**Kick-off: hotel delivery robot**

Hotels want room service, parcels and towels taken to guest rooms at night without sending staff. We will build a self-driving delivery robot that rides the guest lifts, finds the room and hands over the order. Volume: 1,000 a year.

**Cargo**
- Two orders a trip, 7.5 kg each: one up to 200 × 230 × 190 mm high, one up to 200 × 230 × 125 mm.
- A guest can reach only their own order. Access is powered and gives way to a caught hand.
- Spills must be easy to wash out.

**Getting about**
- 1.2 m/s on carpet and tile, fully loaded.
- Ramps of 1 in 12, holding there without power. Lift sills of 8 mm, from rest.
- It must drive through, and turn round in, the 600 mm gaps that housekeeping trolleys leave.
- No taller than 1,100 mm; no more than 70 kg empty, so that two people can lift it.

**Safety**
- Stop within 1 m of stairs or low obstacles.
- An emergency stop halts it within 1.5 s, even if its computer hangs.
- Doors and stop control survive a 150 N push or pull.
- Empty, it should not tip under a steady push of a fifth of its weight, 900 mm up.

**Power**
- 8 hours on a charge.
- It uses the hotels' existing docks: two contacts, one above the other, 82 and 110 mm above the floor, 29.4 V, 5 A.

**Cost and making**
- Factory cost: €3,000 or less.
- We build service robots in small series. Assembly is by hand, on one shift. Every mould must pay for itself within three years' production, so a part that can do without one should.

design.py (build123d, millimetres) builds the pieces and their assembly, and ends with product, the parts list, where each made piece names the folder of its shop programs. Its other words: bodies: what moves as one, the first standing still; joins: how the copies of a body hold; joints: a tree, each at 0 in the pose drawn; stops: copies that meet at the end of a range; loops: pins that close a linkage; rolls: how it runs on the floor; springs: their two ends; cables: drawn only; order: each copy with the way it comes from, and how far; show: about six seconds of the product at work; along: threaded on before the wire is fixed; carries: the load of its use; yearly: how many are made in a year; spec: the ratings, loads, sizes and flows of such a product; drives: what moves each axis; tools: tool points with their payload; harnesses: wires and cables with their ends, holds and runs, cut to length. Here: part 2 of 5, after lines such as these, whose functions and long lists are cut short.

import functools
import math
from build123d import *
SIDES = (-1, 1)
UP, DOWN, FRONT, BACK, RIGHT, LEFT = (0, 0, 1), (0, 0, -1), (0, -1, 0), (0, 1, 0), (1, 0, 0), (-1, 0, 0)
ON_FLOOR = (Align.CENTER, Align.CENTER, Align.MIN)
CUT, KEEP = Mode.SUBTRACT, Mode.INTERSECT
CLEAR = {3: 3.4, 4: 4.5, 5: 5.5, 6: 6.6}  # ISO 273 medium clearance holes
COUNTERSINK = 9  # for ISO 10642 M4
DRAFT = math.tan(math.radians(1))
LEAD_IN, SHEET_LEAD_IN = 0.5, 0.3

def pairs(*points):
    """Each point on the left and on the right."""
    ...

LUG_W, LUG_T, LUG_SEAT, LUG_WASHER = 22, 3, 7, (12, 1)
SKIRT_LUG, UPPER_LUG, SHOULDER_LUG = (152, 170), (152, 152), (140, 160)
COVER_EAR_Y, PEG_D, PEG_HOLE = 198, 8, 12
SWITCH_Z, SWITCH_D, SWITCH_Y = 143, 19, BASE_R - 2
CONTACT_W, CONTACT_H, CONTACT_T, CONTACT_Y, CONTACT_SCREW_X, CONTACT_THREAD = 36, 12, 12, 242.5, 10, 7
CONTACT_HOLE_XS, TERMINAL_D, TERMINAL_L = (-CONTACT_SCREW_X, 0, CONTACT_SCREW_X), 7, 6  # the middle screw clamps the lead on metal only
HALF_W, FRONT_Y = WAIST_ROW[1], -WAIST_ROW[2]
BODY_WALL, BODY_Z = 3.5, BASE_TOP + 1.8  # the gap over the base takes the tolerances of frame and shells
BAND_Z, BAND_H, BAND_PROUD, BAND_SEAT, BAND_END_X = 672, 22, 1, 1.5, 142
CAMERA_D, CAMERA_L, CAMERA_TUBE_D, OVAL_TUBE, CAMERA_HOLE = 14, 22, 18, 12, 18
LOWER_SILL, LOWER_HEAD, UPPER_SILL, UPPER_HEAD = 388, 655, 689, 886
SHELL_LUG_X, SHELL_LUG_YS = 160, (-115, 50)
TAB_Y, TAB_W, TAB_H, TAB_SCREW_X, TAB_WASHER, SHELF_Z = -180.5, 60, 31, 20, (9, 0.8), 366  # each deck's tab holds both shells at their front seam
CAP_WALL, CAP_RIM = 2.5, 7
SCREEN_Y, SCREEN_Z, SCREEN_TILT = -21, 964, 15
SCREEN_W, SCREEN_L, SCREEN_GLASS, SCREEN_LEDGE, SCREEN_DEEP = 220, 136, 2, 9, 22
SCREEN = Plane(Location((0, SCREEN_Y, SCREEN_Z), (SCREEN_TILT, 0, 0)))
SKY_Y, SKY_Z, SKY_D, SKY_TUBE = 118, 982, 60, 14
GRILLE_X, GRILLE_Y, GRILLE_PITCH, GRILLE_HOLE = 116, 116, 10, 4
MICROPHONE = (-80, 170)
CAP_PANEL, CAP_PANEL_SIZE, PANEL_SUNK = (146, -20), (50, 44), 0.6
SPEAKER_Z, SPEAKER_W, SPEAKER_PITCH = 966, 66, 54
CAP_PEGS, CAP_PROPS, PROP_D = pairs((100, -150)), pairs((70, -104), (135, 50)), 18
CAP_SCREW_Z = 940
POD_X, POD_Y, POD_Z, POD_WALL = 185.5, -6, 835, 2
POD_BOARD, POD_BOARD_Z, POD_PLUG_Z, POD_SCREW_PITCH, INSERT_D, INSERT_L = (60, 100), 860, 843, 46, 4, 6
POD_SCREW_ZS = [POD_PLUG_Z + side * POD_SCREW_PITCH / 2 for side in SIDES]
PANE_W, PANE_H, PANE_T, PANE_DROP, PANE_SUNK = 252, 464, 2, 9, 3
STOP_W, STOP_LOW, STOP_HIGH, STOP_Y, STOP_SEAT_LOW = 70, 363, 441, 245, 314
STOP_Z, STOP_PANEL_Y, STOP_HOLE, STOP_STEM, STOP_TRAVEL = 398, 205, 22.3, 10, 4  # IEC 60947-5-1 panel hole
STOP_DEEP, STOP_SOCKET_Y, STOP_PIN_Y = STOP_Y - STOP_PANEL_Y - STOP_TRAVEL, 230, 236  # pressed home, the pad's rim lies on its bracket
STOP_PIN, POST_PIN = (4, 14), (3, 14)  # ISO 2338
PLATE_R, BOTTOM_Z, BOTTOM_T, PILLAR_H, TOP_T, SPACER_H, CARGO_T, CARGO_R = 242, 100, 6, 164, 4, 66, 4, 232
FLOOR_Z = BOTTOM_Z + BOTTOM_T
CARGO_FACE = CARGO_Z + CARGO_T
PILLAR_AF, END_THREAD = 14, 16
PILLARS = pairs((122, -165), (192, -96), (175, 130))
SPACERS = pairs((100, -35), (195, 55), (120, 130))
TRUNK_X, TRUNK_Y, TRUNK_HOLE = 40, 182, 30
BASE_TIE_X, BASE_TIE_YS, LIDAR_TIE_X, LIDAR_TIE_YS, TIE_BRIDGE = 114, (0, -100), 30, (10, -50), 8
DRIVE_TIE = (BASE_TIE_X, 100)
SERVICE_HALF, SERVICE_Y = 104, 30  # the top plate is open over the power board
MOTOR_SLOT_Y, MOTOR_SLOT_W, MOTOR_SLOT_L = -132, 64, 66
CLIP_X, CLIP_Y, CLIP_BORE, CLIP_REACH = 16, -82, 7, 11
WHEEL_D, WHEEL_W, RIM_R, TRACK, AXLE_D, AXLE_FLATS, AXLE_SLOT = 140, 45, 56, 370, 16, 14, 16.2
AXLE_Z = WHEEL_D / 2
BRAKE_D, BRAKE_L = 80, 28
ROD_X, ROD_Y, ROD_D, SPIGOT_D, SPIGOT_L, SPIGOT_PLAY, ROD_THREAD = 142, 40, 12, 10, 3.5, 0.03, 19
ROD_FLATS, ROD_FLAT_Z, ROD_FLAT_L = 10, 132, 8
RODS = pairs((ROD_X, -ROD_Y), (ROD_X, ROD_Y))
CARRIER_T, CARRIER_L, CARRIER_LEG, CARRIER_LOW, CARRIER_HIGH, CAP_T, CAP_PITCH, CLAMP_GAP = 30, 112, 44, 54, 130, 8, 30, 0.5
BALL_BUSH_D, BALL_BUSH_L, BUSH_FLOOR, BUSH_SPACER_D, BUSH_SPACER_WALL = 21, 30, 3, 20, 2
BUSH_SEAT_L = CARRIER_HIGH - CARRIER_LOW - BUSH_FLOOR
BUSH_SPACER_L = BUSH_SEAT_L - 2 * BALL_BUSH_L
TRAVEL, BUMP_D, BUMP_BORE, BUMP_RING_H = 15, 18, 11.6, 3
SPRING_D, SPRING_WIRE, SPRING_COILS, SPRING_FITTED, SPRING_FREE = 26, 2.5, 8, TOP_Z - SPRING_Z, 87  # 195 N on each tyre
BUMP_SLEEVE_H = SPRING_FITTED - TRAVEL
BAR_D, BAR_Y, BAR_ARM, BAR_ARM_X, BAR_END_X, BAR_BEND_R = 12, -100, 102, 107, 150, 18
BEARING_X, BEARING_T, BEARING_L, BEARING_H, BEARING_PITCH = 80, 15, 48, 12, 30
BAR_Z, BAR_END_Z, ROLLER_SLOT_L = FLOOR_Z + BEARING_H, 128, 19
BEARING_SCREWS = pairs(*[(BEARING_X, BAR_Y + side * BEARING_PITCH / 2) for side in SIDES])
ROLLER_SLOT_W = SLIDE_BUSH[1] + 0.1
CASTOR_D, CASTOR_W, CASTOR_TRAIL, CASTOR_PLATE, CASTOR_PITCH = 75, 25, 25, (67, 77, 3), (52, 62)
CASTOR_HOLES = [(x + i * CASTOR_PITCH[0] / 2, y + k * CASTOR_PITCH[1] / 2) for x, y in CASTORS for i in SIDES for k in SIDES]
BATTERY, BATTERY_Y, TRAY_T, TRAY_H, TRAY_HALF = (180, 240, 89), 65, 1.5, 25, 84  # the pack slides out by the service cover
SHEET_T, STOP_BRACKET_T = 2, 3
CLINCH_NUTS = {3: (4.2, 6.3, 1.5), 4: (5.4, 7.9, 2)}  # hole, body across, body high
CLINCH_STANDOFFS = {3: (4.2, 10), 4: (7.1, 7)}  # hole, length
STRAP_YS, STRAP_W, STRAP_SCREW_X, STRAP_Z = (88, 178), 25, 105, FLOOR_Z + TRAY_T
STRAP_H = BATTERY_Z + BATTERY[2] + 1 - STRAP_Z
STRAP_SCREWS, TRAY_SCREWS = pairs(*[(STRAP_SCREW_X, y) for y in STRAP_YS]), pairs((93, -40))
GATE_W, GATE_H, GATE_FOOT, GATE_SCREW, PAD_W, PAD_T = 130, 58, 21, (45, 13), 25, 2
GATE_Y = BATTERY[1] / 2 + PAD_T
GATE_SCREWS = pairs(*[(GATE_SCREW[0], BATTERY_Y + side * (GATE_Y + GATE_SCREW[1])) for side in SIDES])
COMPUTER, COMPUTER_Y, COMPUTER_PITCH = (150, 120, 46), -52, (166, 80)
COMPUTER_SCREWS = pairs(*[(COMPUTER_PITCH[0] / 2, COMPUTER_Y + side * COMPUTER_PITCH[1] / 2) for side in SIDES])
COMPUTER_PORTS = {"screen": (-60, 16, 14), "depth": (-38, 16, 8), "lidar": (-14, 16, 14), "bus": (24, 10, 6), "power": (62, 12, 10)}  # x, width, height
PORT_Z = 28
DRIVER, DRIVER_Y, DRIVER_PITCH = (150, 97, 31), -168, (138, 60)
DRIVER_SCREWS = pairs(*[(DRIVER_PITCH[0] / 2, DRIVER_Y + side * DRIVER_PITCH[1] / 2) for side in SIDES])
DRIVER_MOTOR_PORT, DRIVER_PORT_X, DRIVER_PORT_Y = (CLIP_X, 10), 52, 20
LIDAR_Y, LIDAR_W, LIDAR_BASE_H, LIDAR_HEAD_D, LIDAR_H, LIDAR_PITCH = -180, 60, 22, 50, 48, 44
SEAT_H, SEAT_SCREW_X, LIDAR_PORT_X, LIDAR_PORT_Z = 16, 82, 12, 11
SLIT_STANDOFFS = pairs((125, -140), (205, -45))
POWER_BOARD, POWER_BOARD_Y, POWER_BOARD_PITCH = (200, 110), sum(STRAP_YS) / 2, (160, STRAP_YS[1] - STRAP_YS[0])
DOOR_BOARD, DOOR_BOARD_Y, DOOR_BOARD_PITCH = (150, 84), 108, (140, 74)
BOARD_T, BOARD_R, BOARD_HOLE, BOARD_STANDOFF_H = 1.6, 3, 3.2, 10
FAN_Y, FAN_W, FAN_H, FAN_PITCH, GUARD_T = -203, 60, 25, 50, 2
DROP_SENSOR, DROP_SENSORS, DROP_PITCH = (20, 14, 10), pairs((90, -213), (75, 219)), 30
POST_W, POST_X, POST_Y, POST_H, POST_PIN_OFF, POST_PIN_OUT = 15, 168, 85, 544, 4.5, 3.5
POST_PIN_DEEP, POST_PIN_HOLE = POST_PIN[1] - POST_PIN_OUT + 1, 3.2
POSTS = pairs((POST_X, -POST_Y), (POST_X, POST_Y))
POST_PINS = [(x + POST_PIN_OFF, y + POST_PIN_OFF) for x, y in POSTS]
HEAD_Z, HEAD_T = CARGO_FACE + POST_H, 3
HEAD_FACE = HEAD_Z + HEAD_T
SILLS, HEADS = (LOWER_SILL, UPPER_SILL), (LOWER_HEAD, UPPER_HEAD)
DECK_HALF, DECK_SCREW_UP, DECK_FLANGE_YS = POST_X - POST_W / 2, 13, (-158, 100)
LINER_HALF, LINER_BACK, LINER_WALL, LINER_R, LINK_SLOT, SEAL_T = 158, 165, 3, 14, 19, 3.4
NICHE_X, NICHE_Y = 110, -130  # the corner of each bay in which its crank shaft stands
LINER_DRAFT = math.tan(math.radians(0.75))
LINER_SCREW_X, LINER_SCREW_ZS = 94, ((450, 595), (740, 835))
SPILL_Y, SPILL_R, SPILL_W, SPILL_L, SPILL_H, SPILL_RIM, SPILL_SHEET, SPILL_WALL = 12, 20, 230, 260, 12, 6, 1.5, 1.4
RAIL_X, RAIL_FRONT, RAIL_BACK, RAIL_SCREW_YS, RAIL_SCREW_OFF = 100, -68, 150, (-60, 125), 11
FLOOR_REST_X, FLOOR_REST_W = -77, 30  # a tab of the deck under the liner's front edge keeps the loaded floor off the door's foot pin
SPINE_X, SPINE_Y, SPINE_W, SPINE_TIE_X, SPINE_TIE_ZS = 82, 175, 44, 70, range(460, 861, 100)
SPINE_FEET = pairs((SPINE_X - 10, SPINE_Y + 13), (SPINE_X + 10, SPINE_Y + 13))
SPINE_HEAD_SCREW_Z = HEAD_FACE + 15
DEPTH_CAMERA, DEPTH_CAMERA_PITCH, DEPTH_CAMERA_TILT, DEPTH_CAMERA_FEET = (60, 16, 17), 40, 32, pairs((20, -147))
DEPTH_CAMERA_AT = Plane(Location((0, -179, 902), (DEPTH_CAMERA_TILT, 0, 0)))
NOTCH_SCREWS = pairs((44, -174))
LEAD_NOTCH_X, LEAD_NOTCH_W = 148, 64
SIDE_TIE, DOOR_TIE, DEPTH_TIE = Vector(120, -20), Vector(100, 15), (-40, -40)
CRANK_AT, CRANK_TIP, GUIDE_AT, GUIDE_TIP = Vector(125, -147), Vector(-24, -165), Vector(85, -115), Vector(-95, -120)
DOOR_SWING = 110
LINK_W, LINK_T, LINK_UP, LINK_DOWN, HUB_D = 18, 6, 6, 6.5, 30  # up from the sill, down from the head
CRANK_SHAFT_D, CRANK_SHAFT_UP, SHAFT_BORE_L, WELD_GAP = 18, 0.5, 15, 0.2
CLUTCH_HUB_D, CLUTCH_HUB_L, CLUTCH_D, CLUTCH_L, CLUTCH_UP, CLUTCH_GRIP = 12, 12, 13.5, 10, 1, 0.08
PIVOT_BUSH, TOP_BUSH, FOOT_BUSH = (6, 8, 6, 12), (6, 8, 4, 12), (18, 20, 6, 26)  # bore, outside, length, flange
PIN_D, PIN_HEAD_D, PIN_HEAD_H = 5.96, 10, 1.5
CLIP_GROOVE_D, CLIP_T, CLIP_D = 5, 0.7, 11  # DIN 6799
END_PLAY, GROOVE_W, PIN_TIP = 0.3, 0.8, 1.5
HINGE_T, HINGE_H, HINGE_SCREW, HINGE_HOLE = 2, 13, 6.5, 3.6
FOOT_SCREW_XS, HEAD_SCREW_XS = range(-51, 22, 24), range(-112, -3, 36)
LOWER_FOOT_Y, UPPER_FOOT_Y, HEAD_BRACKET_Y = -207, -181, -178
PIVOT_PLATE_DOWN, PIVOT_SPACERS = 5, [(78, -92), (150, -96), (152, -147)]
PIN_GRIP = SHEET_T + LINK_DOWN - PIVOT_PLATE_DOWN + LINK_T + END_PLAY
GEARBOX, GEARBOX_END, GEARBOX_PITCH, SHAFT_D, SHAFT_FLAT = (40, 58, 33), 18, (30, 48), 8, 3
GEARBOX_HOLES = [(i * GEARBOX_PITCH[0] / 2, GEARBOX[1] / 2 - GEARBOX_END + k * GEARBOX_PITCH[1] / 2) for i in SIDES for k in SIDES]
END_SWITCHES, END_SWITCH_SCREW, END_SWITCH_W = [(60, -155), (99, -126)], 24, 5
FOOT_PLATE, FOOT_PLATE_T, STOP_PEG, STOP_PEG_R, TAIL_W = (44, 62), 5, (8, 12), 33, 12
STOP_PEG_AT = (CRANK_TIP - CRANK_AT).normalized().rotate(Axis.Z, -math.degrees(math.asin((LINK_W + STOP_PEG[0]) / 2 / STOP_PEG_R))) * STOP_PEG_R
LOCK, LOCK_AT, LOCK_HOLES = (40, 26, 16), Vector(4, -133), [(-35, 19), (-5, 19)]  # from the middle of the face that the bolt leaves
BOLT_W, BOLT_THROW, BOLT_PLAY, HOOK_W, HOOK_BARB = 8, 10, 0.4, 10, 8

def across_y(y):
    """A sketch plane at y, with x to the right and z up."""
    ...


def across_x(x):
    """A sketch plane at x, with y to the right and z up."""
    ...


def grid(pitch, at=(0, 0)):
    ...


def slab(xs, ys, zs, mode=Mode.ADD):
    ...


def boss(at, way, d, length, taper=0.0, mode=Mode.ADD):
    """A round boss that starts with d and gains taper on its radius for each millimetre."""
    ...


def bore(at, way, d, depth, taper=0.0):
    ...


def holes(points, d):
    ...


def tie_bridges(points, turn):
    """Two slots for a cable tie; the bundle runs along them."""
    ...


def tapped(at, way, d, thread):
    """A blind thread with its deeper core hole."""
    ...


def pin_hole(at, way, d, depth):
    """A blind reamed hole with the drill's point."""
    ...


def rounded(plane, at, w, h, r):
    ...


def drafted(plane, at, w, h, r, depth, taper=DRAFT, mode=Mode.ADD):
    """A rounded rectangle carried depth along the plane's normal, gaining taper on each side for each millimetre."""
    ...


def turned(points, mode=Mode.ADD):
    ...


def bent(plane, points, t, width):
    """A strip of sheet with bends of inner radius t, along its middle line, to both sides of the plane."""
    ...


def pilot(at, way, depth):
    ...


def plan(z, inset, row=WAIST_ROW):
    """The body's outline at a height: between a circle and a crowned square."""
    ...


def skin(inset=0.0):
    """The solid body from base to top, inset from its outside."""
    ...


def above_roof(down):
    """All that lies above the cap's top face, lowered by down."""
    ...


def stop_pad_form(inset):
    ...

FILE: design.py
def stop_pad_moulding():
    with BuildPart() as ribs:  # four ribs run from wall to wall, and their middle cell is the socket for the switch's stem
        for side in SIDES:
            off = side * (STOP_STEM / 2 + 0.8)
            for at, size in (((off, STOP_Z), (1.6, 100)), ((0, STOP_Z + off), (100, 1.6))):
                drafted(across_y(STOP_SOCKET_Y), at, *size, 0, STOP_SOCKET_Y - STOP_Y, 0.6 * DRAFT)
        drafted(across_y(STOP_Y), (0, STOP_Z), STOP_STEM + 0.1, STOP_STEM + 0.1, 0, STOP_DEEP, 0.55 * DRAFT, CUT)
        add(stop_pad_form(1), mode=KEEP)
    with BuildPart() as pad:
        add(stop_pad_form(0))
        add(stop_pad_form(2.5), mode=CUT)
        add(ribs.part)
    return pad.part


STOP_PIN_L = STOP_Z + STOP_PIN[1] - STOP_LOW


def make_stop_pad():
    with BuildPart() as pad:
        add(stop_pad_moulding())
        bore((0, STOP_PIN_Y, STOP_LOW), UP, STOP_PIN[0], STOP_PIN_L)  # the cross pin takes the pull that resets the switch
    return pad.part


def screen_form(grow, top, depth):
    """An upright prism on the screen's outline, between two planes parallel to its glass."""
    length = SCREEN_L * math.cos(math.radians(SCREEN_TILT))
    with BuildPart() as prism:
        extrude(rounded(Plane.XY.offset(SCREEN_Z), (0, SCREEN_Y), SCREEN_W + 2 * grow, length + 2 * grow, max(6 + grow, 2)), amount=60, both=True)
        split(bisect_by=SCREEN.offset(top), keep=Keep.BOTTOM)
        split(bisect_by=SCREEN.offset(top - depth), keep=Keep.TOP)
    return prism.part


def cap_outline(inset, lean):
    """The cap's outline, inset at mid height; it narrows upward by lean on each side."""
    with BuildPart() as prism:
        loft([plan(885, inset - lean), plan(1005, inset + lean)], ruled=True)
    return prism.part


SPEAKER_SCREWS = grid((SPEAKER_PITCH, SPEAKER_PITCH), (GRILLE_X, GRILLE_Y))


@functools.cache
def cap_moulding():
    tab_y = SPINE_Y + SHEET_T
    with BuildPart() as room:
        add(cap_outline(1.5, 0.7))
        add(above_roof(CAP_WALL), mode=CUT)
    with BuildPart() as under:
        for x, y in CAP_PEGS:
            boss((x, y, HEAD_Z - 4), UP, PEG_D, 60, DRAFT / 2)
            bore((x, y, HEAD_Z - 4), UP, PEG_D - 3, 38, -DRAFT / 2)
        for x, y in CAP_PROPS:  # they come down on the head deck when someone leans on the screen
            boss((x, y, HEAD_FACE + 0.5), UP, PROP_D, 100, DRAFT / 2)
            bore((x, y, HEAD_FACE + 0.5), UP, PROP_D - 2.4, 100, -DRAFT / 2)
        for x, y in SPEAKER_SCREWS:
            boss((x, y, SPEAKER_Z), UP, 6.2, 30, DRAFT)
            pilot((x, y, SPEAKER_Z), UP, 30)
        for side in SIDES:  # tabs that are screwed to the spines
            drafted(Plane.XY.offset(CAP_SCREW_Z - 8), (side * LINER_SCREW_X, tab_y + 1.2), 20, 2.2, 0, 70, 0.6 * DRAFT)
        boss((0, SKY_Y, SKY_Z - 2), UP, SKY_D + 5, 12, DRAFT)
        boss((0, SKY_Y, SKY_Z), DOWN, CAMERA_TUBE_D, SKY_TUBE, -DRAFT)
        add(above_roof(1), mode=CUT)
    with BuildPart() as panel:  # sunk field beside the screen
        extrude(rounded(Plane.XY.offset(SCREEN_Z), CAP_PANEL, *CAP_PANEL_SIZE, 4), amount=30, both=True)
        add(above_roof(PANEL_SUNK), mode=KEEP)
    with BuildPart() as cap:
        add(cap_outline(-1, 0.7))
        add(above_roof(CAP_RIM), mode=KEEP)
        add(above_roof(0), mode=CUT)
        add(room.part, mode=CUT)
        add(under.part)
        add(panel.part, mode=CUT)
        add(screen_form(3.5, 0.3, 5.5))  # bezel and seat of the touchscreen
        add(screen_form(0.8, 5, 5 + SCREEN_GLASS), mode=CUT)
        add(screen_form(3 - SCREEN_LEDGE, 5, 20), mode=CUT)
        bore((0, SKY_Y, SKY_Z), UP, SKY_D + 0.6, 10, DRAFT)
        bore((0, SKY_Y, SKY_Z), DOWN, CAMERA_D - 4, 2)
        bore((0, SKY_Y, SKY_Z - 2), DOWN, CAMERA_D + 0.06, SKY_TUBE, DRAFT / 2)
        with BuildSketch(Plane.XY.offset(SPEAKER_Z + 2)):
            with Locations((GRILLE_X, GRILLE_Y)):
                with GridLocations(GRILLE_PITCH, GRILLE_PITCH, 5, 5):
                    Circle(GRILLE_HOLE / 2)
            with Locations(MICROPHONE):
                Circle(GRILLE_HOLE / 2)
        extrude(amount=30, mode=CUT)
    return cap.part


def make_top_cap():
    with BuildPart() as cap:
        add(cap_moulding())
        for side in SIDES:
            bore((side * LINER_SCREW_X, SPINE_Y, CAP_SCREW_Z), BACK, CLEAR[4], 8)
    return cap.part


def make_sky_window():
    """Its neutral grey tint passes half of the visible light to the camera, and looks dark over the black recess."""
    with BuildPart() as window:
        Cylinder(SKY_D / 2, PANE_T, align=ON_FLOOR)
    return window.part


def liner_form(sill, head, inset):
    """The solid box of a bay, which narrows toward its back."""
    gain = (LINER_BACK - inset - FRONT_Y - 10) * LINER_DRAFT + inset
    with BuildPart() as form:
        drafted(across_y(LINER_BACK - inset), (0, (sill + head) / 2), 2 * (LINER_HALF - gain), head - sill - 2 * (LINK_SLOT + gain), LINER_R - inset, 460, LINER_DRAFT)
        fillet(form.edges().group_by(Axis.Y)[-1], 9 - inset)
        boss((0, SPINE_Y - inset, (sill + head) / 2), FRONT, 20 - 0.8 * inset, SPINE_Y - LINER_BACK + 1, 1)  # well of the sprue
    return form.part


def niche(inset=0.0):
    with BuildPart() as corner:
        extrude(rounded(Plane.XY.offset(CARGO_FACE), (NICHE_X + 100 + inset, NICHE_Y - 100 - inset), 200, 200, 2 * LINER_WALL - inset), amount=POST_H)
    return corner.part


def liner(sill, head, screw_zs):
    with BuildPart() as bay:
        add(liner_form(sill, head, 0))
        add(liner_form(sill, head, LINER_WALL), mode=CUT)
        add(skin(BODY_WALL + SEAL_T), mode=KEEP)
        add(niche(), mode=CUT)
        for x, z in pairs(*[(LINER_SCREW_X, z) for z in screw_zs]):
            boss((x, SPINE_Y, z), FRONT, 6.2, SPINE_Y - LINER_BACK + 1, DRAFT)
            pilot((x, SPINE_Y, z), FRONT, SPINE_Y - LINER_BACK)
    return bay.part


def make_lower_liner():
    return liner(LOWER_SILL, LOWER_HEAD, LINER_SCREW_ZS[0])


def make_upper_liner():
    return liner(UPPER_SILL, UPPER_HEAD, LINER_SCREW_ZS[1])


def jamb(sill, head):
    """Solvent bonded to the liner, it closes the niche; its front edge carries the seal."""
    low, high, middle = sill + LINK_SLOT, head - LINK_SLOT, NICHE_X + LINER_WALL / 2
    edge = [(round(skin(BODY_WALL + SEAL_T).find_intersection_points(Axis((middle, -300, z), BACK))[0][0].Y, 1), z) for z in (low + (high - low) * k / 3 for k in range(4))]
    with BuildPart() as angle:
        bent(Plane.XY.offset((low + high) / 2), [(middle, -200), (middle, NICHE_Y - LINER_WALL / 2), (LINER_HALF - 1, NICHE_Y - LINER_WALL / 2)], LINER_WALL, high - low)
        with BuildSketch(across_x(middle)):
            Polygon(*edge, (-210, high), (-210, low), align=None)
        extrude(amount=LINER_WALL, both=True, mode=CUT)
    return angle.part


def make_lower_jamb():
    return jamb(LOWER_SILL, LOWER_HEAD)


def make_upper_jamb():
    return jamb(UPPER_SILL, UPPER_HEAD)


def spill_form(inset):
    slope = 0.3
    with BuildPart() as form:
        drafted(Plane.XY.offset(inset), (0, 0), *(size - 2 * slope * (SPILL_H - inset) - 2 * inset for size in (SPILL_W, SPILL_L)), 20 - inset, 2 * SPILL_H, slope)
        fillet(form.edges().group_by(Axis.Z)[0], 5 - inset)
    return form.part


def make_spill_tray():
    """Lies loose on the floor of a bay, and is taken out for washing."""
    with BuildPart() as tray:
        add(spill_form(0))
        split(bisect_by=Plane.XY.offset(SPILL_H), keep=Keep.BOTTOM)
        extrude(rounded(Plane.XY.offset(SPILL_H), (0, 0), SPILL_W + 2 * SPILL_RIM, SPILL_L + 2 * SPILL_RIM, SPILL_R), amount=SPILL_WALL)
        add(spill_form(SPILL_WALL), mode=CUT)
    return tray.part


def make_door_seal(sill, head):
    """A 5 mm tape, drawn as the shut door squeezes it: by a third, with 10 N of the drive's 23."""
    with BuildPart() as seal:
        add(liner_form(sill, head, 0) - niche(LINER_WALL))
        add(liner_form(sill, head, LINER_WALL) - niche(), mode=CUT)
        slab((-200, 200), (NICHE_Y - 8, 200), (300, 1000), CUT)
        add(skin(BODY_WALL), mode=KEEP)
        add(skin(BODY_WALL + SEAL_T), mode=CUT)
    return seal.part


# ---------------------------------------------------------------- chassis

def lug_seats(place, sides):
    """Tapped holes for a shell's lugs, and the notches that clear their roots."""
    for x, y in pairs(*[(place[0], side * place[1]) for side in sides]):
        holes([(x, y)], 4)
        with Locations((x, y + math.copysign(LUG_SEAT + 30, y))):
            RectangleRounded(LUG_W + 8, 60, 3, mode=CUT)


DROP_PLACES = [Location((x, y, FLOOR_Z), (0, 0, round(math.degrees(math.atan(-x / y))))) for x, y in DROP_SENSORS]
DROP_SCREWS = [tuple((place * Pos(side * DROP_PITCH / 2, 0)).position)[:2] for place in DROP_PLACES for side in SIDES]
MOTOR_CLIPS = pairs((CLIP_X + CLIP_REACH, CLIP_Y))


def make_bottom_plate():
    with BuildPart() as plate:
        with BuildSketch():
            Circle(PLATE_R)
            with Locations(*pairs((TRACK / 2 + 2, 0))):
                RectangleRounded(WHEEL_W + 11, WHEEL_D + 12, 6, mode=CUT)
            with Locations(*pairs((PLATE_R, 0))):
                Rectangle(4 * BRAKE_L, BRAKE_D + 4, mode=CUT)
            with Locations(*pairs((ROD_X + 6, 0))):
                RectangleRounded(CARRIER_T + 18, CARRIER_LEG + 8, 4, mode=CUT)
            with Locations((0, MOTOR_SLOT_Y)):
                RectangleRounded(MOTOR_SLOT_W, MOTOR_SLOT_L, 10, mode=CUT)
            with Locations((0, PLATE_R)):  # room for the contacts' terminals
                RectangleRounded(90, 42, 6, mode=CUT)
            holes([(0, FAN_Y)], FAN_W - 6)
            holes(DROP_SENSORS, 11)
            holes(grid([2 * size for size in UPPER_LUG]), 12)  # the driver's way to the skirts' upper screws
            holes(PILLARS, CLEAR[6])
            holes(RODS, SPIGOT_D)
            holes(CASTOR_HOLES + BEARING_SCREWS, 6)
            holes(STRAP_SCREWS + TRAY_SCREWS + MOTOR_CLIPS + grid((FAN_PITCH, FAN_PITCH), (0, FAN_Y)), 4)
            holes(DROP_SCREWS, 3)
            lug_seats(SKIRT_LUG, SIDES)
        extrude(amount=BOTTOM_T)
    return plate.part


def make_top_plate():
    with BuildPart() as plate:
        with BuildSketch():
            Circle(PLATE_R)
            with Locations((0, SERVICE_Y + PLATE_R / 2)):
                RectangleRounded(2 * SERVICE_HALF, PLATE_R, 15, mode=CUT)
            holes(PILLARS + SPACERS, CLEAR[6])
            holes(RODS, SPIGOT_D)
            holes(DRIVER_SCREWS + COMPUTER_SCREWS + SLIT_STANDOFFS + pairs((SEAT_SCREW_X, LIDAR_Y)), 4)
            lug_seats(UPPER_LUG, SIDES)
            tie_bridges([DRIVE_TIE, *pairs(*[(BASE_TIE_X, y) for y in BASE_TIE_YS])], 90)
        extrude(amount=TOP_T)
    return plate.part


STOP_FEET = pairs((STOP_W / 2 + 8, STOP_PANEL_Y + 9.5))


def make_cargo_deck():
    with BuildPart() as deck:
        with BuildSketch():
            Circle(CARGO_R)
            holes(pairs((TRUNK_X, TRUNK_Y)), TRUNK_HOLE)
            holes(SPACERS, CLEAR[6])
            holes(POSTS, CLEAR[5])
            holes(POST_PINS, POST_PIN_HOLE)
            holes(SPINE_FEET + STOP_FEET, 4)
            lug_seats(SHOULDER_LUG, [-1])
        extrude(amount=CARGO_T)
    return deck.part


def tapped_ends(length, d):
    tapped((0, 0, 0), UP, d, END_THREAD)
    tapped((0, 0, length), DOWN, d, END_THREAD)


def hexagon_column(length):
    with BuildPart() as column:
        with BuildSketch():
            RegularPolygon(PILLAR_AF / 2, 6, major_radius=False)
        extrude(amount=length)
        tapped_ends(length, 6)
    return column.part


def make_pillar():
    return hexagon_column(PILLAR_H)


def make_deck_spacer():
    return hexagon_column(SPACER_H)


def make_guide_rod():
    """Its spigots stand in reamed holes of both plates."""
    r, spigot, top = ROD_D / 2, (SPIGOT_D - SPIGOT_PLAY) / 2, PILLAR_H + SPIGOT_L
    foot = [(0, -SPIGOT_L), (spigot - LEAD_IN, -SPIGOT_L), (spigot, LEAD_IN - SPIGOT_L), (spigot, 0), (r, 0)]
    with BuildPart() as rod:
        turned([*foot, *[(x, PILLAR_H - z) for x, z in foot[::-1]]])
        tapped((0, 0, -SPIGOT_L), UP, 6, ROD_THREAD)
        tapped((0, 0, top), DOWN, 6, ROD_THREAD)
        for side in SIDES:  # spanner flats, above the bushes' run
            slab((-r, r), (side * ROD_FLATS / 2, side * r), (ROD_FLAT_Z, ROD_FLAT_Z + ROD_FLAT_L), CUT)
    return rod.part


def make_wheel_carrier():
    """A T that slides on two rods; its leg holds the motor's axle by the flats. The origin is on the axle."""
    foot = CLAMP_GAP - AXLE_FLATS / 2
    with BuildPart() as carrier:
        with BuildSketch(Plane.YZ):
            half = [(CARRIER_LEG / 2, foot), (CARRIER_LEG / 2, CARRIER_LOW), (CARRIER_L / 2, CARRIER_LOW), (CARRIER_L / 2, CARRIER_HIGH)]
            Polygon(*half, *[(-y, z) for y, z in half[::-1]], align=None)
            Rectangle(AXLE_SLOT, AXLE_FLATS, mode=CUT)
        extrude(amount=CARRIER_T / 2, both=True)
        for side in SIDES:
            bore((0, side * ROD_Y, CARRIER_LOW), UP, ROD_D + 1, BUSH_FLOOR)
            bore((0, side * ROD_Y, CARRIER_HIGH), DOWN, BALL_BUSH_D, BUSH_SEAT_L)
            bore((0, side * ROD_Y, CARRIER_HIGH), DOWN, BALL_BUSH_D + 2 * LEAD_IN, 2 * LEAD_IN, -1)
            tapped((0, side * CAP_PITCH / 2, foot), UP, 6, END_THREAD)
        with BuildSketch(Plane.YZ):
            with Locations((0, BAR_END_Z - AXLE_Z)):
                SlotOverall(ROLLER_SLOT_L, ROLLER_SLOT_W)
        extrude(amount=CARRIER_T / 2, both=True, mode=CUT)
    return carrier.part


def make_anti_roll_bar():
    """It ties the two carriers together, 55 N/mm one against the other, so that the robot leans on the whole track of its drive wheels."""
    half = [(BAR_ARM_X, 0), (BAR_ARM_X, BAR_ARM), (BAR_END_X, BAR_ARM)]
    with BuildPart() as bar:
        with BuildLine():
            FilletPolyline(*[(-x, y) for x, y in half[::-1]], *half, radius=BAR_BEND_R)
        with BuildSketch(across_x(-BAR_END_X)):
            with Locations((BAR_ARM, 0)):
                Circle(BAR_D / 2)
        sweep()
        ends = bar.edges().group_by(Axis.X)
        chamfer(ends[0] + ends[-1], LEAD_IN)
    return bar.part


def make_bar_bearing():
    """One half of a split bearing; the bar lies along x, on its top face."""
    with BuildPart() as half:
        with BuildSketch(Plane.YZ):
            Rectangle(BEARING_L, BEARING_H, align=(Align.CENTER, Align.MAX))
            holes([(0, 0)], BAR_D + 0.3)
        extrude(amount=BEARING_T / 2, both=True)
        for side in SIDES:
            bore((0, side * BEARING_PITCH / 2, 0), DOWN, CLEAR[6], BEARING_H)
    return half.part


def make_axle_cap():
    with BuildPart() as cap:
        with BuildSketch():
            RectangleRounded(CARRIER_T, CAP_PITCH + 20, 4)
            holes([(0, side * CAP_PITCH / 2) for side in SIDES], CLEAR[6])
        extrude(amount=CAP_T)
    return cap.part


def make_tube(outside, inside, length):
    with BuildPart() as tube:
        Cylinder(outside / 2, length, align=ON_FLOOR)
        bore((0, 0, 0), UP, inside, length)
    return tube.part


def make_spring():
    return make_tube(SPRING_D, SPRING_D - 2 * SPRING_WIRE, SPRING_FITTED)


def make_bush_spacer():
    return make_tube(BUSH_SPACER_D, BUSH_SPACER_D - 2 * BUSH_SPACER_WALL, BUSH_SPACER_L)


def make_bump_ring():
    return make_tube(BUMP_D, BUMP_BORE, BUMP_RING_H)


def make_bump_sleeve():
    return make_tube(BUMP_D, BUMP_BORE, BUMP_SLEEVE_H)


def hat(plane, half, height, foot, width, t=SHEET_T):
    low, high = t / 2, height - t / 2
    bent(plane, [(-foot, low), (-half, low), (-half, high), (half, high), (half, low), (foot, low)], t, width)


def make_battery_tray():
    """It lifts the pack to the sill of the service opening; a gate is screwed to each end."""
    front, rear = BATTERY_Y - BATTERY[1] / 2, STRAP_YS[1] + STRAP_W / 2
    with BuildPart() as tray:
        hat(across_y((front + rear) / 2), TRAY_HALF, TRAY_H, STRAP_SCREW_X + 8, rear - front, TRAY_T)
        extrude(rounded(Plane.XY.offset(TRAY_H), (0, BATTERY_Y), GATE_W, 2 * (GATE_Y + GATE_FOOT), 4), amount=-TRAY_T)
        for side in SIDES:  # room for the arms of the anti-roll bar
            slab((side * (BAR_ARM_X - 8), side * 120), (front, STRAP_YS[0] - STRAP_W / 2), (0, TRAY_T), CUT)
        for x, y in STRAP_SCREWS + TRAY_SCREWS:
            bore((x, y, 0), UP, CLEAR[4], TRAY_T)
        for x, y in GATE_SCREWS:
            bore((x, y, TRAY_H), DOWN, CLINCH_NUTS[4][0], TRAY_T)
    return tray.part


def make_battery_gate():
    """An angle that presses its pad on the end of the pack; its face lies on y = 0."""
    middle = SHEET_T / 2
    with BuildPart() as gate:
        bent(Plane.YZ, [(GATE_FOOT, middle), (middle, middle), (middle, GATE_H)], SHEET_T, GATE_W)
        for x, y in pairs(GATE_SCREW):
            bore((x, y, 0), UP, CLEAR[4], SHEET_T)
    return gate.part


def make_battery_strap():
    """A bridge that guides the pack and carries the power board."""
    with BuildPart() as strap:
        hat(Plane.XZ, BATTERY[0] / 2 + 0.5 + SHEET_T / 2, STRAP_H + SHEET_T, STRAP_SCREW_X + 8, STRAP_W)
        for side in SIDES:
            bore((side * STRAP_SCREW_X, 0, 0), UP, CLEAR[4], SHEET_T)
            bore((side * POWER_BOARD_PITCH[0] / 2, 0, STRAP_H), UP, CLINCH_STANDOFFS[3][0], SHEET_T)
    return strap.part


def make_lidar_seat():
    with BuildPart() as seat:
        hat(Plane.XZ, LIDAR_W / 2 + 8, SEAT_H, SEAT_SCREW_X + 8, LIDAR_W)
        for x, y in grid((LIDAR_PITCH, LIDAR_PITCH)):
            bore((x, y, SEAT_H), DOWN, CLEAR[3], SHEET_T)
        for side in SIDES:
            bore((side * SEAT_SCREW_X, 0, 0), UP, CLEAR[4], SHEET_T)
        for x, y in DRIVER_SCREWS[:2]:  # room for the tips of the wheel driver's screws
            bore((x, y - LIDAR_Y, 0), UP, 6, SHEET_T)
    return seat.part


def make_charging_contact():
    with BuildPart() as contact:
        Box(CONTACT_W, CONTACT_H, CONTACT_T, align=ON_FLOOR)
        fillet(contact.edges().filter_by(Axis.X), 1)
        for x in CONTACT_HOLE_XS:
            tapped((x, 0, 0), UP, 4, CONTACT_THREAD)
    return contact.part


# ---------------------------------------------------------------- upper frame

POST_THREAD_ZS = [z - CARGO_FACE for z in (LOWER_SILL + DECK_SCREW_UP, BAND_Z, UPPER_SILL + DECK_SCREW_UP)]


def make_post():
    with BuildPart() as post:
        Box(POST_W, POST_W, POST_H, align=ON_FLOOR)
        tapped_ends(POST_H, 5)
        pin_hole((POST_PIN_OFF, POST_PIN_OFF, 0), UP, POST_PIN[0], POST_PIN_DEEP)  # its dowel squares it to the deck
        for z in POST_THREAD_ZS:
            bore((-POST_W / 2, 0, z), RIGHT, 4, POST_W)
    return post.part


RAIL_SCREWS = [(side * RAIL_X - RAIL_SCREW_OFF, y) for side in SIDES for y in RAIL_SCREW_YS]
MOTOR_SCREWS = [(CRANK_AT.X + x, CRANK_AT.Y + y) for x, y in GEARBOX_HOLES]
END_SWITCH_SCREWS = [(x, y + END_SWITCH_SCREW) for x, y in END_SWITCHES]
LOCK_SCREWS = [(LOCK_AT.X + x, LOCK_AT.Y + y) for x, y in LOCK_HOLES]


def under_floor(y):
    """The height of a liner's underside above its deck."""
    return LINK_SLOT + (y - FRONT_Y - 10) * LINER_DRAFT


def make_bay_deck():
    """The shelf under a bay, which carries its door's motor and lock. The origin is on its top face."""
    half, high = DECK_HALF - SHEET_T / 2, DECK_SCREW_UP + 7
    with BuildPart() as deck:
        bent(across_y(sum(DECK_FLANGE_YS) / 2), [(-half, high), (-half, -SHEET_T / 2), (half, -SHEET_T / 2), (half, high)], SHEET_T, DECK_FLANGE_YS[1] - DECK_FLANGE_YS[0])
        slab((-200, 200), (0, POST_Y - 15), (9, high), CUT)  # the door's leads pass over the flange
        extrude(rounded(Plane.XY, (0, -5), 300, 330, 8), amount=-SHEET_T)
        for x, end, width in ((0, -TAB_H, TAB_W), (FLOOR_REST_X, under_floor(TAB_Y), FLOOR_REST_W)):
            bent(across_x(x), [(TAB_Y + 15, -SHEET_T / 2), (TAB_Y + SHEET_T / 2, -SHEET_T / 2), (TAB_Y + SHEET_T / 2, end)], SHEET_T, width)
        for x, d in ((0, CAMERA_HOLE), *pairs((TAB_SCREW_X, CLINCH_NUTS[4][0]))):
            bore((x, TAB_Y, BAND_Z - UPPER_SILL), BACK, d, SHEET_T)
        with BuildSketch():
            with Locations(CRANK_AT + Vector(0, -20)):  # the motor slides out to the front
                SlotCenterToCenter(40, 14, rotation=90)
            for points, d in ((MOTOR_SCREWS + PIVOT_SPACERS, CLEAR[4]), (RAIL_SCREWS, CLINCH_NUTS[4][0]), (END_SWITCH_SCREWS + LOCK_SCREWS, CLINCH_NUTS[3][0])):
                with Locations(*points):
                    Circle(d / 2)
        extrude(amount=-SHEET_T, mode=CUT)
        for side in SIDES:
            bore((-200, side * POST_Y, DECK_SCREW_UP), RIGHT, CLEAR[4], 400)
    return deck.part


def make_liner_rail():
    """An angle whose top edge follows the draft of the liner's floor."""
    def top(y):
        return y, under_floor(y)

    with BuildPart() as rail:
        bent(across_y((RAIL_FRONT + RAIL_BACK) / 2), [(-RAIL_SCREW_OFF - 8, SHEET_T / 2), (0, SHEET_T / 2), (0, 30)], SHEET_T, RAIL_BACK - RAIL_FRONT)
        with BuildSketch(Plane.YZ):
            Polygon(top(-200), top(200), (200, 40), (-200, 40), align=None)
        extrude(amount=SHEET_T, both=True, mode=CUT)
        for y in RAIL_SCREW_YS:
            bore((-RAIL_SCREW_OFF, y, 0), UP, CLEAR[4], SHEET_T)
    return rail.part


SHELL_LUGS = pairs(*[(SHELL_LUG_X, y) for y in SHELL_LUG_YS])
DEPTH_CAMERA_SCREWS = [DEPTH_CAMERA_AT.from_local_coords((side * DEPTH_CAMERA_PITCH / 2, DEPTH_CAMERA[1] / 2 + SHEET_T, 0)) for side in SIDES]

def make_head_deck():
    front, rear = NOTCH_SCREWS[0][1] - LUG_SEAT, 162
    with BuildPart() as deck:
        with BuildSketch():
            with Locations((0, (front + rear) / 2)):
                RectangleRounded(2 * (SHELL_LUG_X + LUG_SEAT), rear - front, 40)
            with Locations(*POSTS):
                RectangleRounded(POST_W + 3, 2 * POST_W, 3)
            with Locations((0, front)):
                RectangleRounded(DEPTH_CAMERA[0] + 4, 10, 3, mode=CUT)
            with Locations(*pairs((LEAD_NOTCH_X + 20, POD_Y))):
                RectangleRounded(40, LEAD_NOTCH_W, 8, mode=CUT)
            tie_bridges(pairs((SIDE_TIE.X, SIDE_TIE.Y), (DOOR_TIE.X, DOOR_TIE.Y)), 0)
            tie_bridges([DEPTH_TIE], 90)
            holes(POSTS, CLEAR[5])
            holes(PIVOT_SPACERS, CLEAR[4])
            holes(CAP_PEGS, PEG_HOLE)
            holes(SHELL_LUGS + NOTCH_SCREWS + DEPTH_CAMERA_FEET, CLINCH_NUTS[4][0])
            holes(grid(DOOR_BOARD_PITCH, (0, DOOR_BOARD_Y)), 3)
        extrude(amount=HEAD_T)
        for side in SIDES:
            bent(across_x(side * LINER_SCREW_X), [(rear - 5, HEAD_T / 2), (SPINE_Y - HEAD_T / 2, HEAD_T / 2), (SPINE_Y - HEAD_T / 2, 26)], HEAD_T, 24)
            bore((side * LINER_SCREW_X, SPINE_Y, SPINE_HEAD_SCREW_Z - HEAD_Z), FRONT, CLINCH_NUTS[4][0], HEAD_T)
    return deck.part


def make_camera_bracket():
    """Its leg leans forward, and tilts the depth camera at the floor."""
    top, foot = DEPTH_CAMERA_AT.from_local_coords((0, (DEPTH_CAMERA[1] + SHEET_T) / 2, 6)), HEAD_FACE + SHEET_T / 2
    knee = top.Y + (top.Z - foot) * math.tan(math.radians(DEPTH_CAMERA_TILT))
    with BuildPart() as bracket:
        bent(Plane.YZ, [(DEPTH_CAMERA_FEET[0][1] + 7, foot), (knee, foot), (top.Y, top.Z)], SHEET_T, DEPTH_CAMERA[0] - 6)
        for at in DEPTH_CAMERA_SCREWS:
            bore(at, -DEPTH_CAMERA_AT.y_dir, CLEAR[3], SHEET_T)
        for x, y in DEPTH_CAMERA_FEET:
            bore((x, y, HEAD_FACE), UP, CLEAR[4], SHEET_T)
    return bracket.part


def make_right_spine():
    """A strip up the back that holds both liners, the cable trunk and the top cap."""
    middle, foot = SPINE_Y + SHEET_T / 2, CARGO_FACE + SHEET_T / 2
    with BuildPart() as spine:
        bent(across_x(SPINE_X), [(SPINE_Y + 20, foot), (middle, foot), (middle, CAP_SCREW_Z + 8)], SHEET_T, SPINE_W)
        with BuildSketch(across_y(SPINE_Y)):
            with Locations((LINER_SCREW_X - 30, HEAD_Z + 45)):
                RectangleRounded(40, 100, 5)
            with Locations(*[(SPINE_TIE_X + side * TIE_BRIDGE / 2, z) for z in SPINE_TIE_ZS for side in SIDES]):  # bridges for cable ties
                SlotOverall(10, 3, rotation=90)
            with Locations(*[(LINER_SCREW_X, z) for z in (*LINER_SCREW_ZS[0], *LINER_SCREW_ZS[1])]):
                Circle(CLEAR[3] / 2)
            with Locations((LINER_SCREW_X, SPINE_HEAD_SCREW_Z)):
                Circle(CLEAR[4] / 2)
            with Locations((LINER_SCREW_X, CAP_SCREW_Z)):
                Circle(CLINCH_NUTS[4][0] / 2)
        extrude(amount=-SHEET_T, mode=CUT)
        for x, y in SPINE_FEET[1::2]:
            bore((x, y, CARGO_FACE), UP, CLEAR[4], SHEET_T)
    return spine.part


def make_left_spine():
    with BuildPart() as spine:
        mirror(make_right_spine(), Plane.YZ)
    return spine.part


def make_stop_bracket():
    middle, foot = STOP_PANEL_Y - STOP_BRACKET_T / 2, CARGO_FACE + STOP_BRACKET_T / 2
    with BuildPart() as bracket:
        bent(Plane.YZ, [(STOP_PANEL_Y + 15, foot), (middle, foot), (middle, STOP_HIGH + 2)], STOP_BRACKET_T, STOP_W + 30)
        bore((0, STOP_PANEL_Y, STOP_Z), FRONT, STOP_HOLE, STOP_BRACKET_T)
        for x, y in STOP_FEET:
            bore((x, y, CARGO_FACE), UP, CLEAR[4], STOP_BRACKET_T)
    return bracket.part


# ---------------------------------------------------------------- door linkage

def arm(tip, width):
    with Locations(tip / 2):
        SlotCenterToCenter(tip.length, width, rotation=math.degrees(math.atan2(tip.Y, tip.X)))


def reamed(at, d, top, t=LINK_T, lead=LEAD_IN):
    """A fitting hole through a plate, with a lead-in on the side where its part goes in."""
    bore((at.X, at.Y, 0), UP, d, t)
    bore((at.X, at.Y, t * top), DOWN if top else UP, d + 2 * lead, 2 * lead, -1)


def lock_hook():
    """A finger behind the arm, whose barb lies behind the lock's bolt."""
    tip, seat = LOCK_AT.X + BOLT_THROW + 2 - HOOK_BARB, LOCK_AT.Y + BOLT_W / 2 + BOLT_PLAY
    neck, root = tip + HOOK_BARB, CRANK_TIP.Y + 5
    corners = [(neck, root), (neck + HOOK_W, root), (neck + HOOK_W, seat + 7), (tip + 3, seat + 7), (tip, seat + 4), (tip, seat), (neck, seat)]
    Polygon(*[Vector(corner) - CRANK_AT for corner in corners], align=None)


def make_lower_arm():
    """Two arms and the shaft between them are welded into one crank, on which the door hangs.

    The arm meets the stop peg when the door is shut; the tail meets it, over the second end switch, when the door is open.
    """
    aside = math.asin((TAIL_W + STOP_PEG[0]) / 2 / STOP_PEG_R)
    with BuildPart() as crank:
        with BuildSketch():
            Circle(HUB_D / 2)
            arm(CRANK_TIP - CRANK_AT, LINK_W)
            arm(STOP_PEG_AT.rotate(Axis.Z, -DOOR_SWING - math.degrees(aside)) * math.cos(aside), TAIL_W)
            lock_hook()
            holes([(0, 0)], CRANK_SHAFT_D + WELD_GAP)
        extrude(amount=LINK_T)
        reamed(CRANK_TIP - CRANK_AT, PIVOT_BUSH[1], True)
    return crank.part


def make_upper_arm():
    with BuildPart() as crank:
        with BuildSketch():
            Circle(HUB_D / 2)
            arm(CRANK_TIP - CRANK_AT, LINK_W)
            holes([(0, 0)], CRANK_SHAFT_D + WELD_GAP)
        extrude(amount=LINK_T)
        reamed(CRANK_TIP - CRANK_AT, PIVOT_BUSH[1], False)
    return crank.part


CRANK_SHAFT_LS = [head - LINK_DOWN - sill - CRANK_SHAFT_UP for sill, head in zip(SILLS, HEADS)]


def crank_shaft(length):
    """Its foot runs in the foot bush and holds the clutch; a dowel in its head runs in the pivot plate."""
    with BuildPart() as shaft:
        Cylinder(CRANK_SHAFT_D / 2, length, align=ON_FLOOR)
        chamfer(shaft.edges().sort_by(Axis.Z)[0], LEAD_IN)
        for z, way, d in ((0, UP, CLUTCH_D), (length, DOWN, TOP_BUSH[0])):
            pin_hole((0, 0, z), way, d, SHAFT_BORE_L)
            bore((0, 0, z), way, d + 2 * LEAD_IN, 2 * LEAD_IN, -1)
    return shaft.part


def make_lower_crank_shaft():
    return crank_shaft(CRANK_SHAFT_LS[0])


def make_upper_crank_shaft():
    return crank_shaft(CRANK_SHAFT_LS[1])


HUB_PLAY = 0.06


def make_clutch_hub():
    """It sits on the motor's flat and drives the crank through a tolerance ring, which slips at 27 N on the door."""
    with BuildPart() as hub:
        Cylinder(CLUTCH_HUB_D / 2, CLUTCH_HUB_L, align=ON_FLOOR)
        chamfer(hub.edges().sort_by(Axis.Z)[-1], LEAD_IN)
        with BuildSketch():
            Circle((SHAFT_D + HUB_PLAY) / 2)
            with Locations((0, -SHAFT_FLAT - HUB_PLAY / 2)):
                Rectangle(SHAFT_D, SHAFT_D, align=(Align.CENTER, Align.MAX), mode=CUT)
        extrude(amount=CLUTCH_HUB_L, mode=CUT)
    return hub.part


def make_foot_plate():
    """Screwed down with the motor, it takes the door's weight in its bush and the blow at each end of the swing on its peg."""
    with BuildPart() as plate:
        with BuildSketch():
            with Locations((0, GEARBOX[1] / 2 - GEARBOX_END)):
                RectangleRounded(*FOOT_PLATE, 5)
            arm(STOP_PEG_AT, 2 * STOP_PEG[0])
            holes(GEARBOX_HOLES, CLEAR[4])
        extrude(amount=FOOT_PLATE_T)
        for at, d in ((Vector(), FOOT_BUSH[1]), (STOP_PEG_AT, STOP_PEG[0])):
            reamed(at, d, True, FOOT_PLATE_T)
        for x, y in GEARBOX_HOLES:
            bore((x, y, FOOT_PLATE_T), DOWN, COUNTERSINK, 3, -1)
    return plate.part


def make_guide_link():
    with BuildPart() as link:
        with BuildSketch():
            arm(GUIDE_TIP - GUIDE_AT, LINK_W)
        extrude(amount=LINK_T)
        reamed(Vector(), PIVOT_BUSH[1], True)
        reamed(GUIDE_TIP - GUIDE_AT, PIVOT_BUSH[1], False)
    return link.part


def make_pivot_plate():
    """Hangs from the deck above a bay, and carries the crank's upper bearing and the guide link's pin."""
    with BuildPart() as plate:
        with BuildSketch():
            Polygon(*PIVOT_SPACERS[::-1], GUIDE_AT - Vector(3, 3), CRANK_AT - Vector(3, 3), align=None)
            offset(amount=8)
            holes(PIVOT_SPACERS, CLINCH_STANDOFFS[4][0])
        extrude(amount=SHEET_T)
        reamed(GUIDE_AT, PIVOT_BUSH[0], True, SHEET_T, SHEET_LEAD_IN)
        reamed(CRANK_AT, TOP_BUSH[1], False, SHEET_T, SHEET_LEAD_IN)
    return plate.part


def hinge_bracket(y, screw_xs, pivots):
    """An angle that is screwed to the door at y; its level leg lies on z = 0 and takes the pins."""
    left, right = min(screw_xs) - 7, max(screw_xs) + 7
    with BuildPart() as bracket:
        bent(across_x((left + right) / 2), [(y + HINGE_T / 2, HINGE_T - HINGE_H), (y + HINGE_T / 2, HINGE_T / 2), (y + 80, HINGE_T / 2)], HINGE_T, right - left)
        with BuildSketch():
            far = max(pivots, key=lambda pivot: pivot[1])
            Polygon((left, y - 1), (right, y - 1), (right, y + 20), (far[0] + 10, far[1] + 9), (far[0] - 10, far[1] + 9), (left, y + 20), align=None)
        extrude(amount=HINGE_H, both=True, mode=KEEP)
        for pivot in pivots:
            reamed(Vector(pivot), PIVOT_BUSH[0], True, HINGE_T, SHEET_LEAD_IN)
        for x in screw_xs:  # wide enough to set the door's gaps
            bore((x, y, -HINGE_SCREW), BACK, HINGE_HOLE, HINGE_T)
    return bracket.part


FOOT_PIVOTS = [(CRANK_TIP.X, CRANK_TIP.Y)]
HEAD_PIVOTS = [(-tip.X, tip.Y) for tip in (CRANK_TIP, GUIDE_TIP)]  # this bracket is fitted upside down


def make_lower_foot_bracket():
    return hinge_bracket(LOWER_FOOT_Y, FOOT_SCREW_XS, FOOT_PIVOTS)


def make_upper_foot_bracket():
    return hinge_bracket(UPPER_FOOT_Y, FOOT_SCREW_XS, FOOT_PIVOTS)


def make_head_bracket():
    return hinge_bracket(HEAD_BRACKET_Y, [-x for x in HEAD_SCREW_XS], HEAD_PIVOTS)


def make_door_pin():
    r, groove, tip = PIN_D / 2, -PIN_GRIP - GROOVE_W, -PIN_GRIP - GROOVE_W - PIN_TIP
    with BuildPart() as pin:
        turned([(0, tip), (r - LEAD_IN, tip), (r, tip + LEAD_IN), (r, groove), (CLIP_GROOVE_D / 2, groove), (CLIP_GROOVE_D / 2, -PIN_GRIP), (r, -PIN_GRIP), (r, 0),
                (PIN_HEAD_D / 2, 0), (PIN_HEAD_D / 2, PIN_HEAD_H), (0, PIN_HEAD_H)])
    return pin.part


# ---------------------------------------------------------------- circuit boards

def bare_board(size, screws):
    with BuildPart() as board:
        with BuildSketch():
            RectangleRounded(*size, BOARD_R)
            holes(screws, BOARD_HOLE)
        extrude(amount=BOARD_T)
    return board.part


POD_BOARD_SCREWS = [(0, z - POD_BOARD_Z) for z in POD_SCREW_ZS]


def make_power_board():
    return bare_board(POWER_BOARD, grid(POWER_BOARD_PITCH))


def make_door_board():
    return bare_board(DOOR_BOARD, grid(DOOR_BOARD_PITCH))


def make_pod_board():
    return bare_board(POD_BOARD, POD_BOARD_SCREWS)


# ---------------------------------------------------------------- bought units

AXLE_SHOULDER, AXLE_END = ROD_X + CARRIER_T / 2 - TRACK / 2, ROD_X - CARRIER_T / 2 - 2 - TRACK / 2


def make_hub_stator():
    """Axle with two flats, inner rings of two 6003 bearings, encoder and wound stator. +z points outboard."""
    with BuildPart() as stator:
        turned([(0, AXLE_END), (AXLE_D / 2 - 1, AXLE_END), (AXLE_D / 2, AXLE_END + 1), (AXLE_D / 2, AXLE_SHOULDER), (9.5, AXLE_SHOULDER), (9.5, -21), (13, -21), (13, -10),
                (22, -10), (22, -3), (32, -3), (32, -15), (44, -15), (44, -11), (48, -11), (48, 11), (44, 11), (44, 15), (32, 15), (32, 3), (8.5, 3), (8.5, 8), (13, 8), (13, 18),
                (8.5, 18), (8.5, WHEEL_W / 2 + BRAKE_L), (0, WHEEL_W / 2 + BRAKE_L)])
        for side in SIDES:
            slab((side * AXLE_FLATS / 2, side * AXLE_D), (-AXLE_D, AXLE_D), (AXLE_END, AXLE_SHOULDER), CUT)
    return stator.part


def make_hub_rotor():
    """Cast hub with its cover, magnet ring, the bearings' outer rings and the collar that drives the brake's disc."""
    half = WHEEL_W / 2
    with BuildPart() as rotor:
        turned([(13.1, -half), (RIM_R, -half), (RIM_R, half), (17, half), (17, half + 9), (13.1, half + 9), (13.1, 8), (21, 8), (21, 18), (52, 18), (52, 11), (48.6, 11), (48.6, -11),
                (52, -11), (52, -18), (21, -18), (21, -10.5), (13.1, -10.5)])
    return rotor.part


def make_hub_brake():
    """Keyed to the outer end of the axle; springs close it and its coil lifts it."""
    near, far = WHEEL_W / 2 + 1, WHEEL_W / 2 + BRAKE_L
    with BuildPart() as brake:
        turned([(17.2, near), (BRAKE_D / 2, near), (BRAKE_D / 2, far - 2), (BRAKE_D / 2 - 2, far), (8.5, far), (8.5, near + 8.5), (17.2, near + 8.5)])
    return brake.part


def make_hub_tyre():
    with BuildPart() as tyre:
        Cylinder(WHEEL_D / 2, WHEEL_W)
        fillet(tyre.edges().filter_by(GeomType.CIRCLE), 9)
        Cylinder(RIM_R, WHEEL_W, mode=CUT)
    return tyre.part


CASTOR_AXLE_Z = CASTOR_D / 2 - BOTTOM_Z


def make_castor_plate():
    with BuildPart() as plate:
        with BuildSketch():
            RectangleRounded(*CASTOR_PLATE[:2], 6)
            holes(grid(CASTOR_PITCH), CLEAR[6])
        extrude(amount=-CASTOR_PLATE[2])
        turned([(0, -2), (18, -2), (23, -7.3), (5, -7.3), (5, -14.7), (7.5, -14.7), (5, -17), (0, -17)])  # upper ball race and riveted king pin
    return plate.part


def make_castor_fork():
    with BuildPart() as fork:
        bent(Plane.XZ, [(-17.25, -90), (-17.25, -13.25), (17.25, -13.25), (17.25, -90)], 2.5, 100)
        with BuildSketch(Plane.YZ) as cheek:
            Polygon((-24, -11), (-24, -21), (CASTOR_TRAIL - 5, CASTOR_AXLE_Z - 10), (CASTOR_TRAIL + 13, CASTOR_AXLE_Z - 10), (24, -21), (24, -11), align=None)
            fillet(cheek.vertices().group_by(Axis.Y)[0], 9)
        extrude(amount=30, both=True, mode=KEEP)
        boss((0, 0, -12), UP, 50, 4.5, -0.4)  # lower ball race
        bore((0, 0, 0), DOWN, 10.2, 20)
        boss((-22, CASTOR_TRAIL, CASTOR_AXLE_Z), RIGHT, 8, 44)
        for side in SIDES:
            with BuildSketch(Plane((side * 18.5, CASTOR_TRAIL, CASTOR_AXLE_Z), z_dir=(side, 0, 0))):
                RegularPolygon(6.5, 6, major_radius=False)
            extrude(amount=5)
    return fork.part


def make_castor_wheel():
    r, half = CASTOR_D / 2, CASTOR_W / 2
    with BuildPart() as wheel:
        outline = [(4.1, 15.8), (9, 15.8), (9, 5), (r - 12, 5), (r - 11, half), (r, half)]
        turned([*outline, *[(x, -z) for x, z in outline[::-1]]])
        fillet(wheel.edges().filter_by(GeomType.CIRCLE).group_by(SortBy.RADIUS)[-1], 4)
    return wheel.part


def make_battery():
    with BuildPart() as pack:
        Box(*BATTERY, align=ON_FLOOR)
        fillet(pack.edges(), 4)
    return pack.part


def make_battery_pad():
    """As the gate squeezes it, by a third."""
    with BuildPart() as pad:
        slab((5 - GATE_W / 2, GATE_W / 2 - 5), (-PAD_T, 0), (GATE_H - PAD_W - 2, GATE_H - 2))
    return pad.part


def make_computer():
    """It hangs by its base, with its sockets to the rear."""
    w, l, h = COMPUTER
    with BuildPart() as computer:
        slab((-w / 2, w / 2), (-l / 2, l / 2), (-h, 0))
        with BuildSketch():
            RectangleRounded(COMPUTER_PITCH[0] + 14, COMPUTER_PITCH[1] + 20, 4)
            holes(grid(COMPUTER_PITCH), CLEAR[4])
        extrude(amount=-SHEET_T)
        with Locations((0, 0, -h)):  # cooling fins
            with GridLocations(10, 0, 14, 1):
                Box(6, l, 12, mode=CUT)
        for x, wide, high in COMPUTER_PORTS.values():
            slab((x - wide / 2, x + wide / 2), (0, l / 2 + 2), (-PORT_Z - high / 2, high / 2 - PORT_Z))
    return computer.part


def make_wheel_driver():
    """It hangs by its base, so its sockets point down."""
    w, l, h = DRIVER
    with BuildPart() as driver:
        with BuildSketch():
            RectangleRounded(w, l, 3)
            holes(grid(DRIVER_PITCH), CLEAR[4])
        extrude(amount=-5)
        slab((12 - w / 2, w / 2 - 12), (-l / 2, l / 2), (2 - h, 0))
        for x, y in pairs(DRIVER_MOTOR_PORT, (DRIVER_PORT_X, DRIVER_PORT_Y)):
            slab((x - 7, x + 7), (y - 15, y + 15), (-h, 0))
    return driver.part


def make_lidar():
    with BuildPart() as lidar:
        extrude(rounded(Plane.XY, (0, 0), LIDAR_W, LIDAR_W, 6), amount=LIDAR_BASE_H)
        Cylinder(LIDAR_HEAD_D / 2, LIDAR_H, align=ON_FLOOR)
        fillet(lidar.edges().group_by(Axis.Z)[-1], 2)
        for x in (-LIDAR_PORT_X, LIDAR_PORT_X):
            slab((x - 7, x + 7), (0, LIDAR_W / 2 + 2), (LIDAR_PORT_Z - 7, LIDAR_PORT_Z + 7))
        for x, y in grid((LIDAR_PITCH, LIDAR_PITCH)):
            bore((x, y, 0), UP, 3, 8)
    return lidar.part


def make_fan():
    with BuildPart() as fan:
        with BuildSketch():
            RectangleRounded(FAN_W, FAN_W, 4)
            holes([(0, 0)], FAN_W - 3)
            holes(grid((FAN_PITCH, FAN_PITCH)), CLEAR[4])
            Circle(14)
        extrude(amount=FAN_H)
        with Locations((0, 0, FAN_H / 2)):
            with PolarLocations(20, 7):
                Box(14, 1, 20, rotation=(35, 0, 0))
        with Locations((0, 0, FAN_H - 1)):
            with PolarLocations(21, 4):
                Box(17, 3, 2)
    return fan.part


def make_fan_guard():
    with BuildPart() as guard:
        with BuildSketch():
            RectangleRounded(FAN_W, FAN_W, 4)
            for d in (54, 40, 26):
                Circle(d / 2, mode=CUT)
                Circle(d / 2 - 5)
            Rectangle(FAN_W - 2, 3)
            Rectangle(3, FAN_W - 2)
            holes(grid((FAN_PITCH, FAN_PITCH)), CLEAR[4])
        extrude(amount=GUARD_T)
    return guard.part


def make_sensor(size, pitch):
    """A small optical sensor with two fixing ears; it looks toward -z, and its socket is on top."""
    with BuildPart() as sensor:
        with BuildSketch():
            RectangleRounded(pitch + 8, size[1], 3)
            holes(pairs((pitch / 2, 0)), 3.2)
        extrude(amount=SHEET_T)
        Box(*size, align=ON_FLOOR)
        Box(10, 5, size[2] + 2, align=ON_FLOOR)
    return sensor.part


def make_half_hoop(inner, thick, high, arc):
    """A bought strip as it lies round half of the base, centred on +y."""
    with BuildPart() as hoop:
        revolve(rounded(Plane.XZ.rotated((0, 0, 90 - arc / 2)), (inner + thick / 2, 0), thick, high, 0), Axis.Z, arc)
    return hoop.part


def make_main_switch():
    with BuildPart() as switch:
        turned([(0, -28), (8, -28), (8, -14), (SWITCH_D / 2, -14), (SWITCH_D / 2, 0), (11, 0), (11, 1), (10, 2), (7.5, 2), (7.5, 1), (7, 1), (7, 2), (0, 2)])
        slab((-0.9, 0.9), (-4, 4), (-6, 2), CUT)  # keyway
    return switch.part


def make_stop_body():
    with BuildPart() as body:
        turned([(0, -11), (11, -11), (11, 0), (14.75, 0), (14.75, 10), (13.75, 11), (9.1, 11), (9.1, 8 - STOP_TRAVEL - 3), (0, 8 - STOP_TRAVEL - 3)])
    return body.part
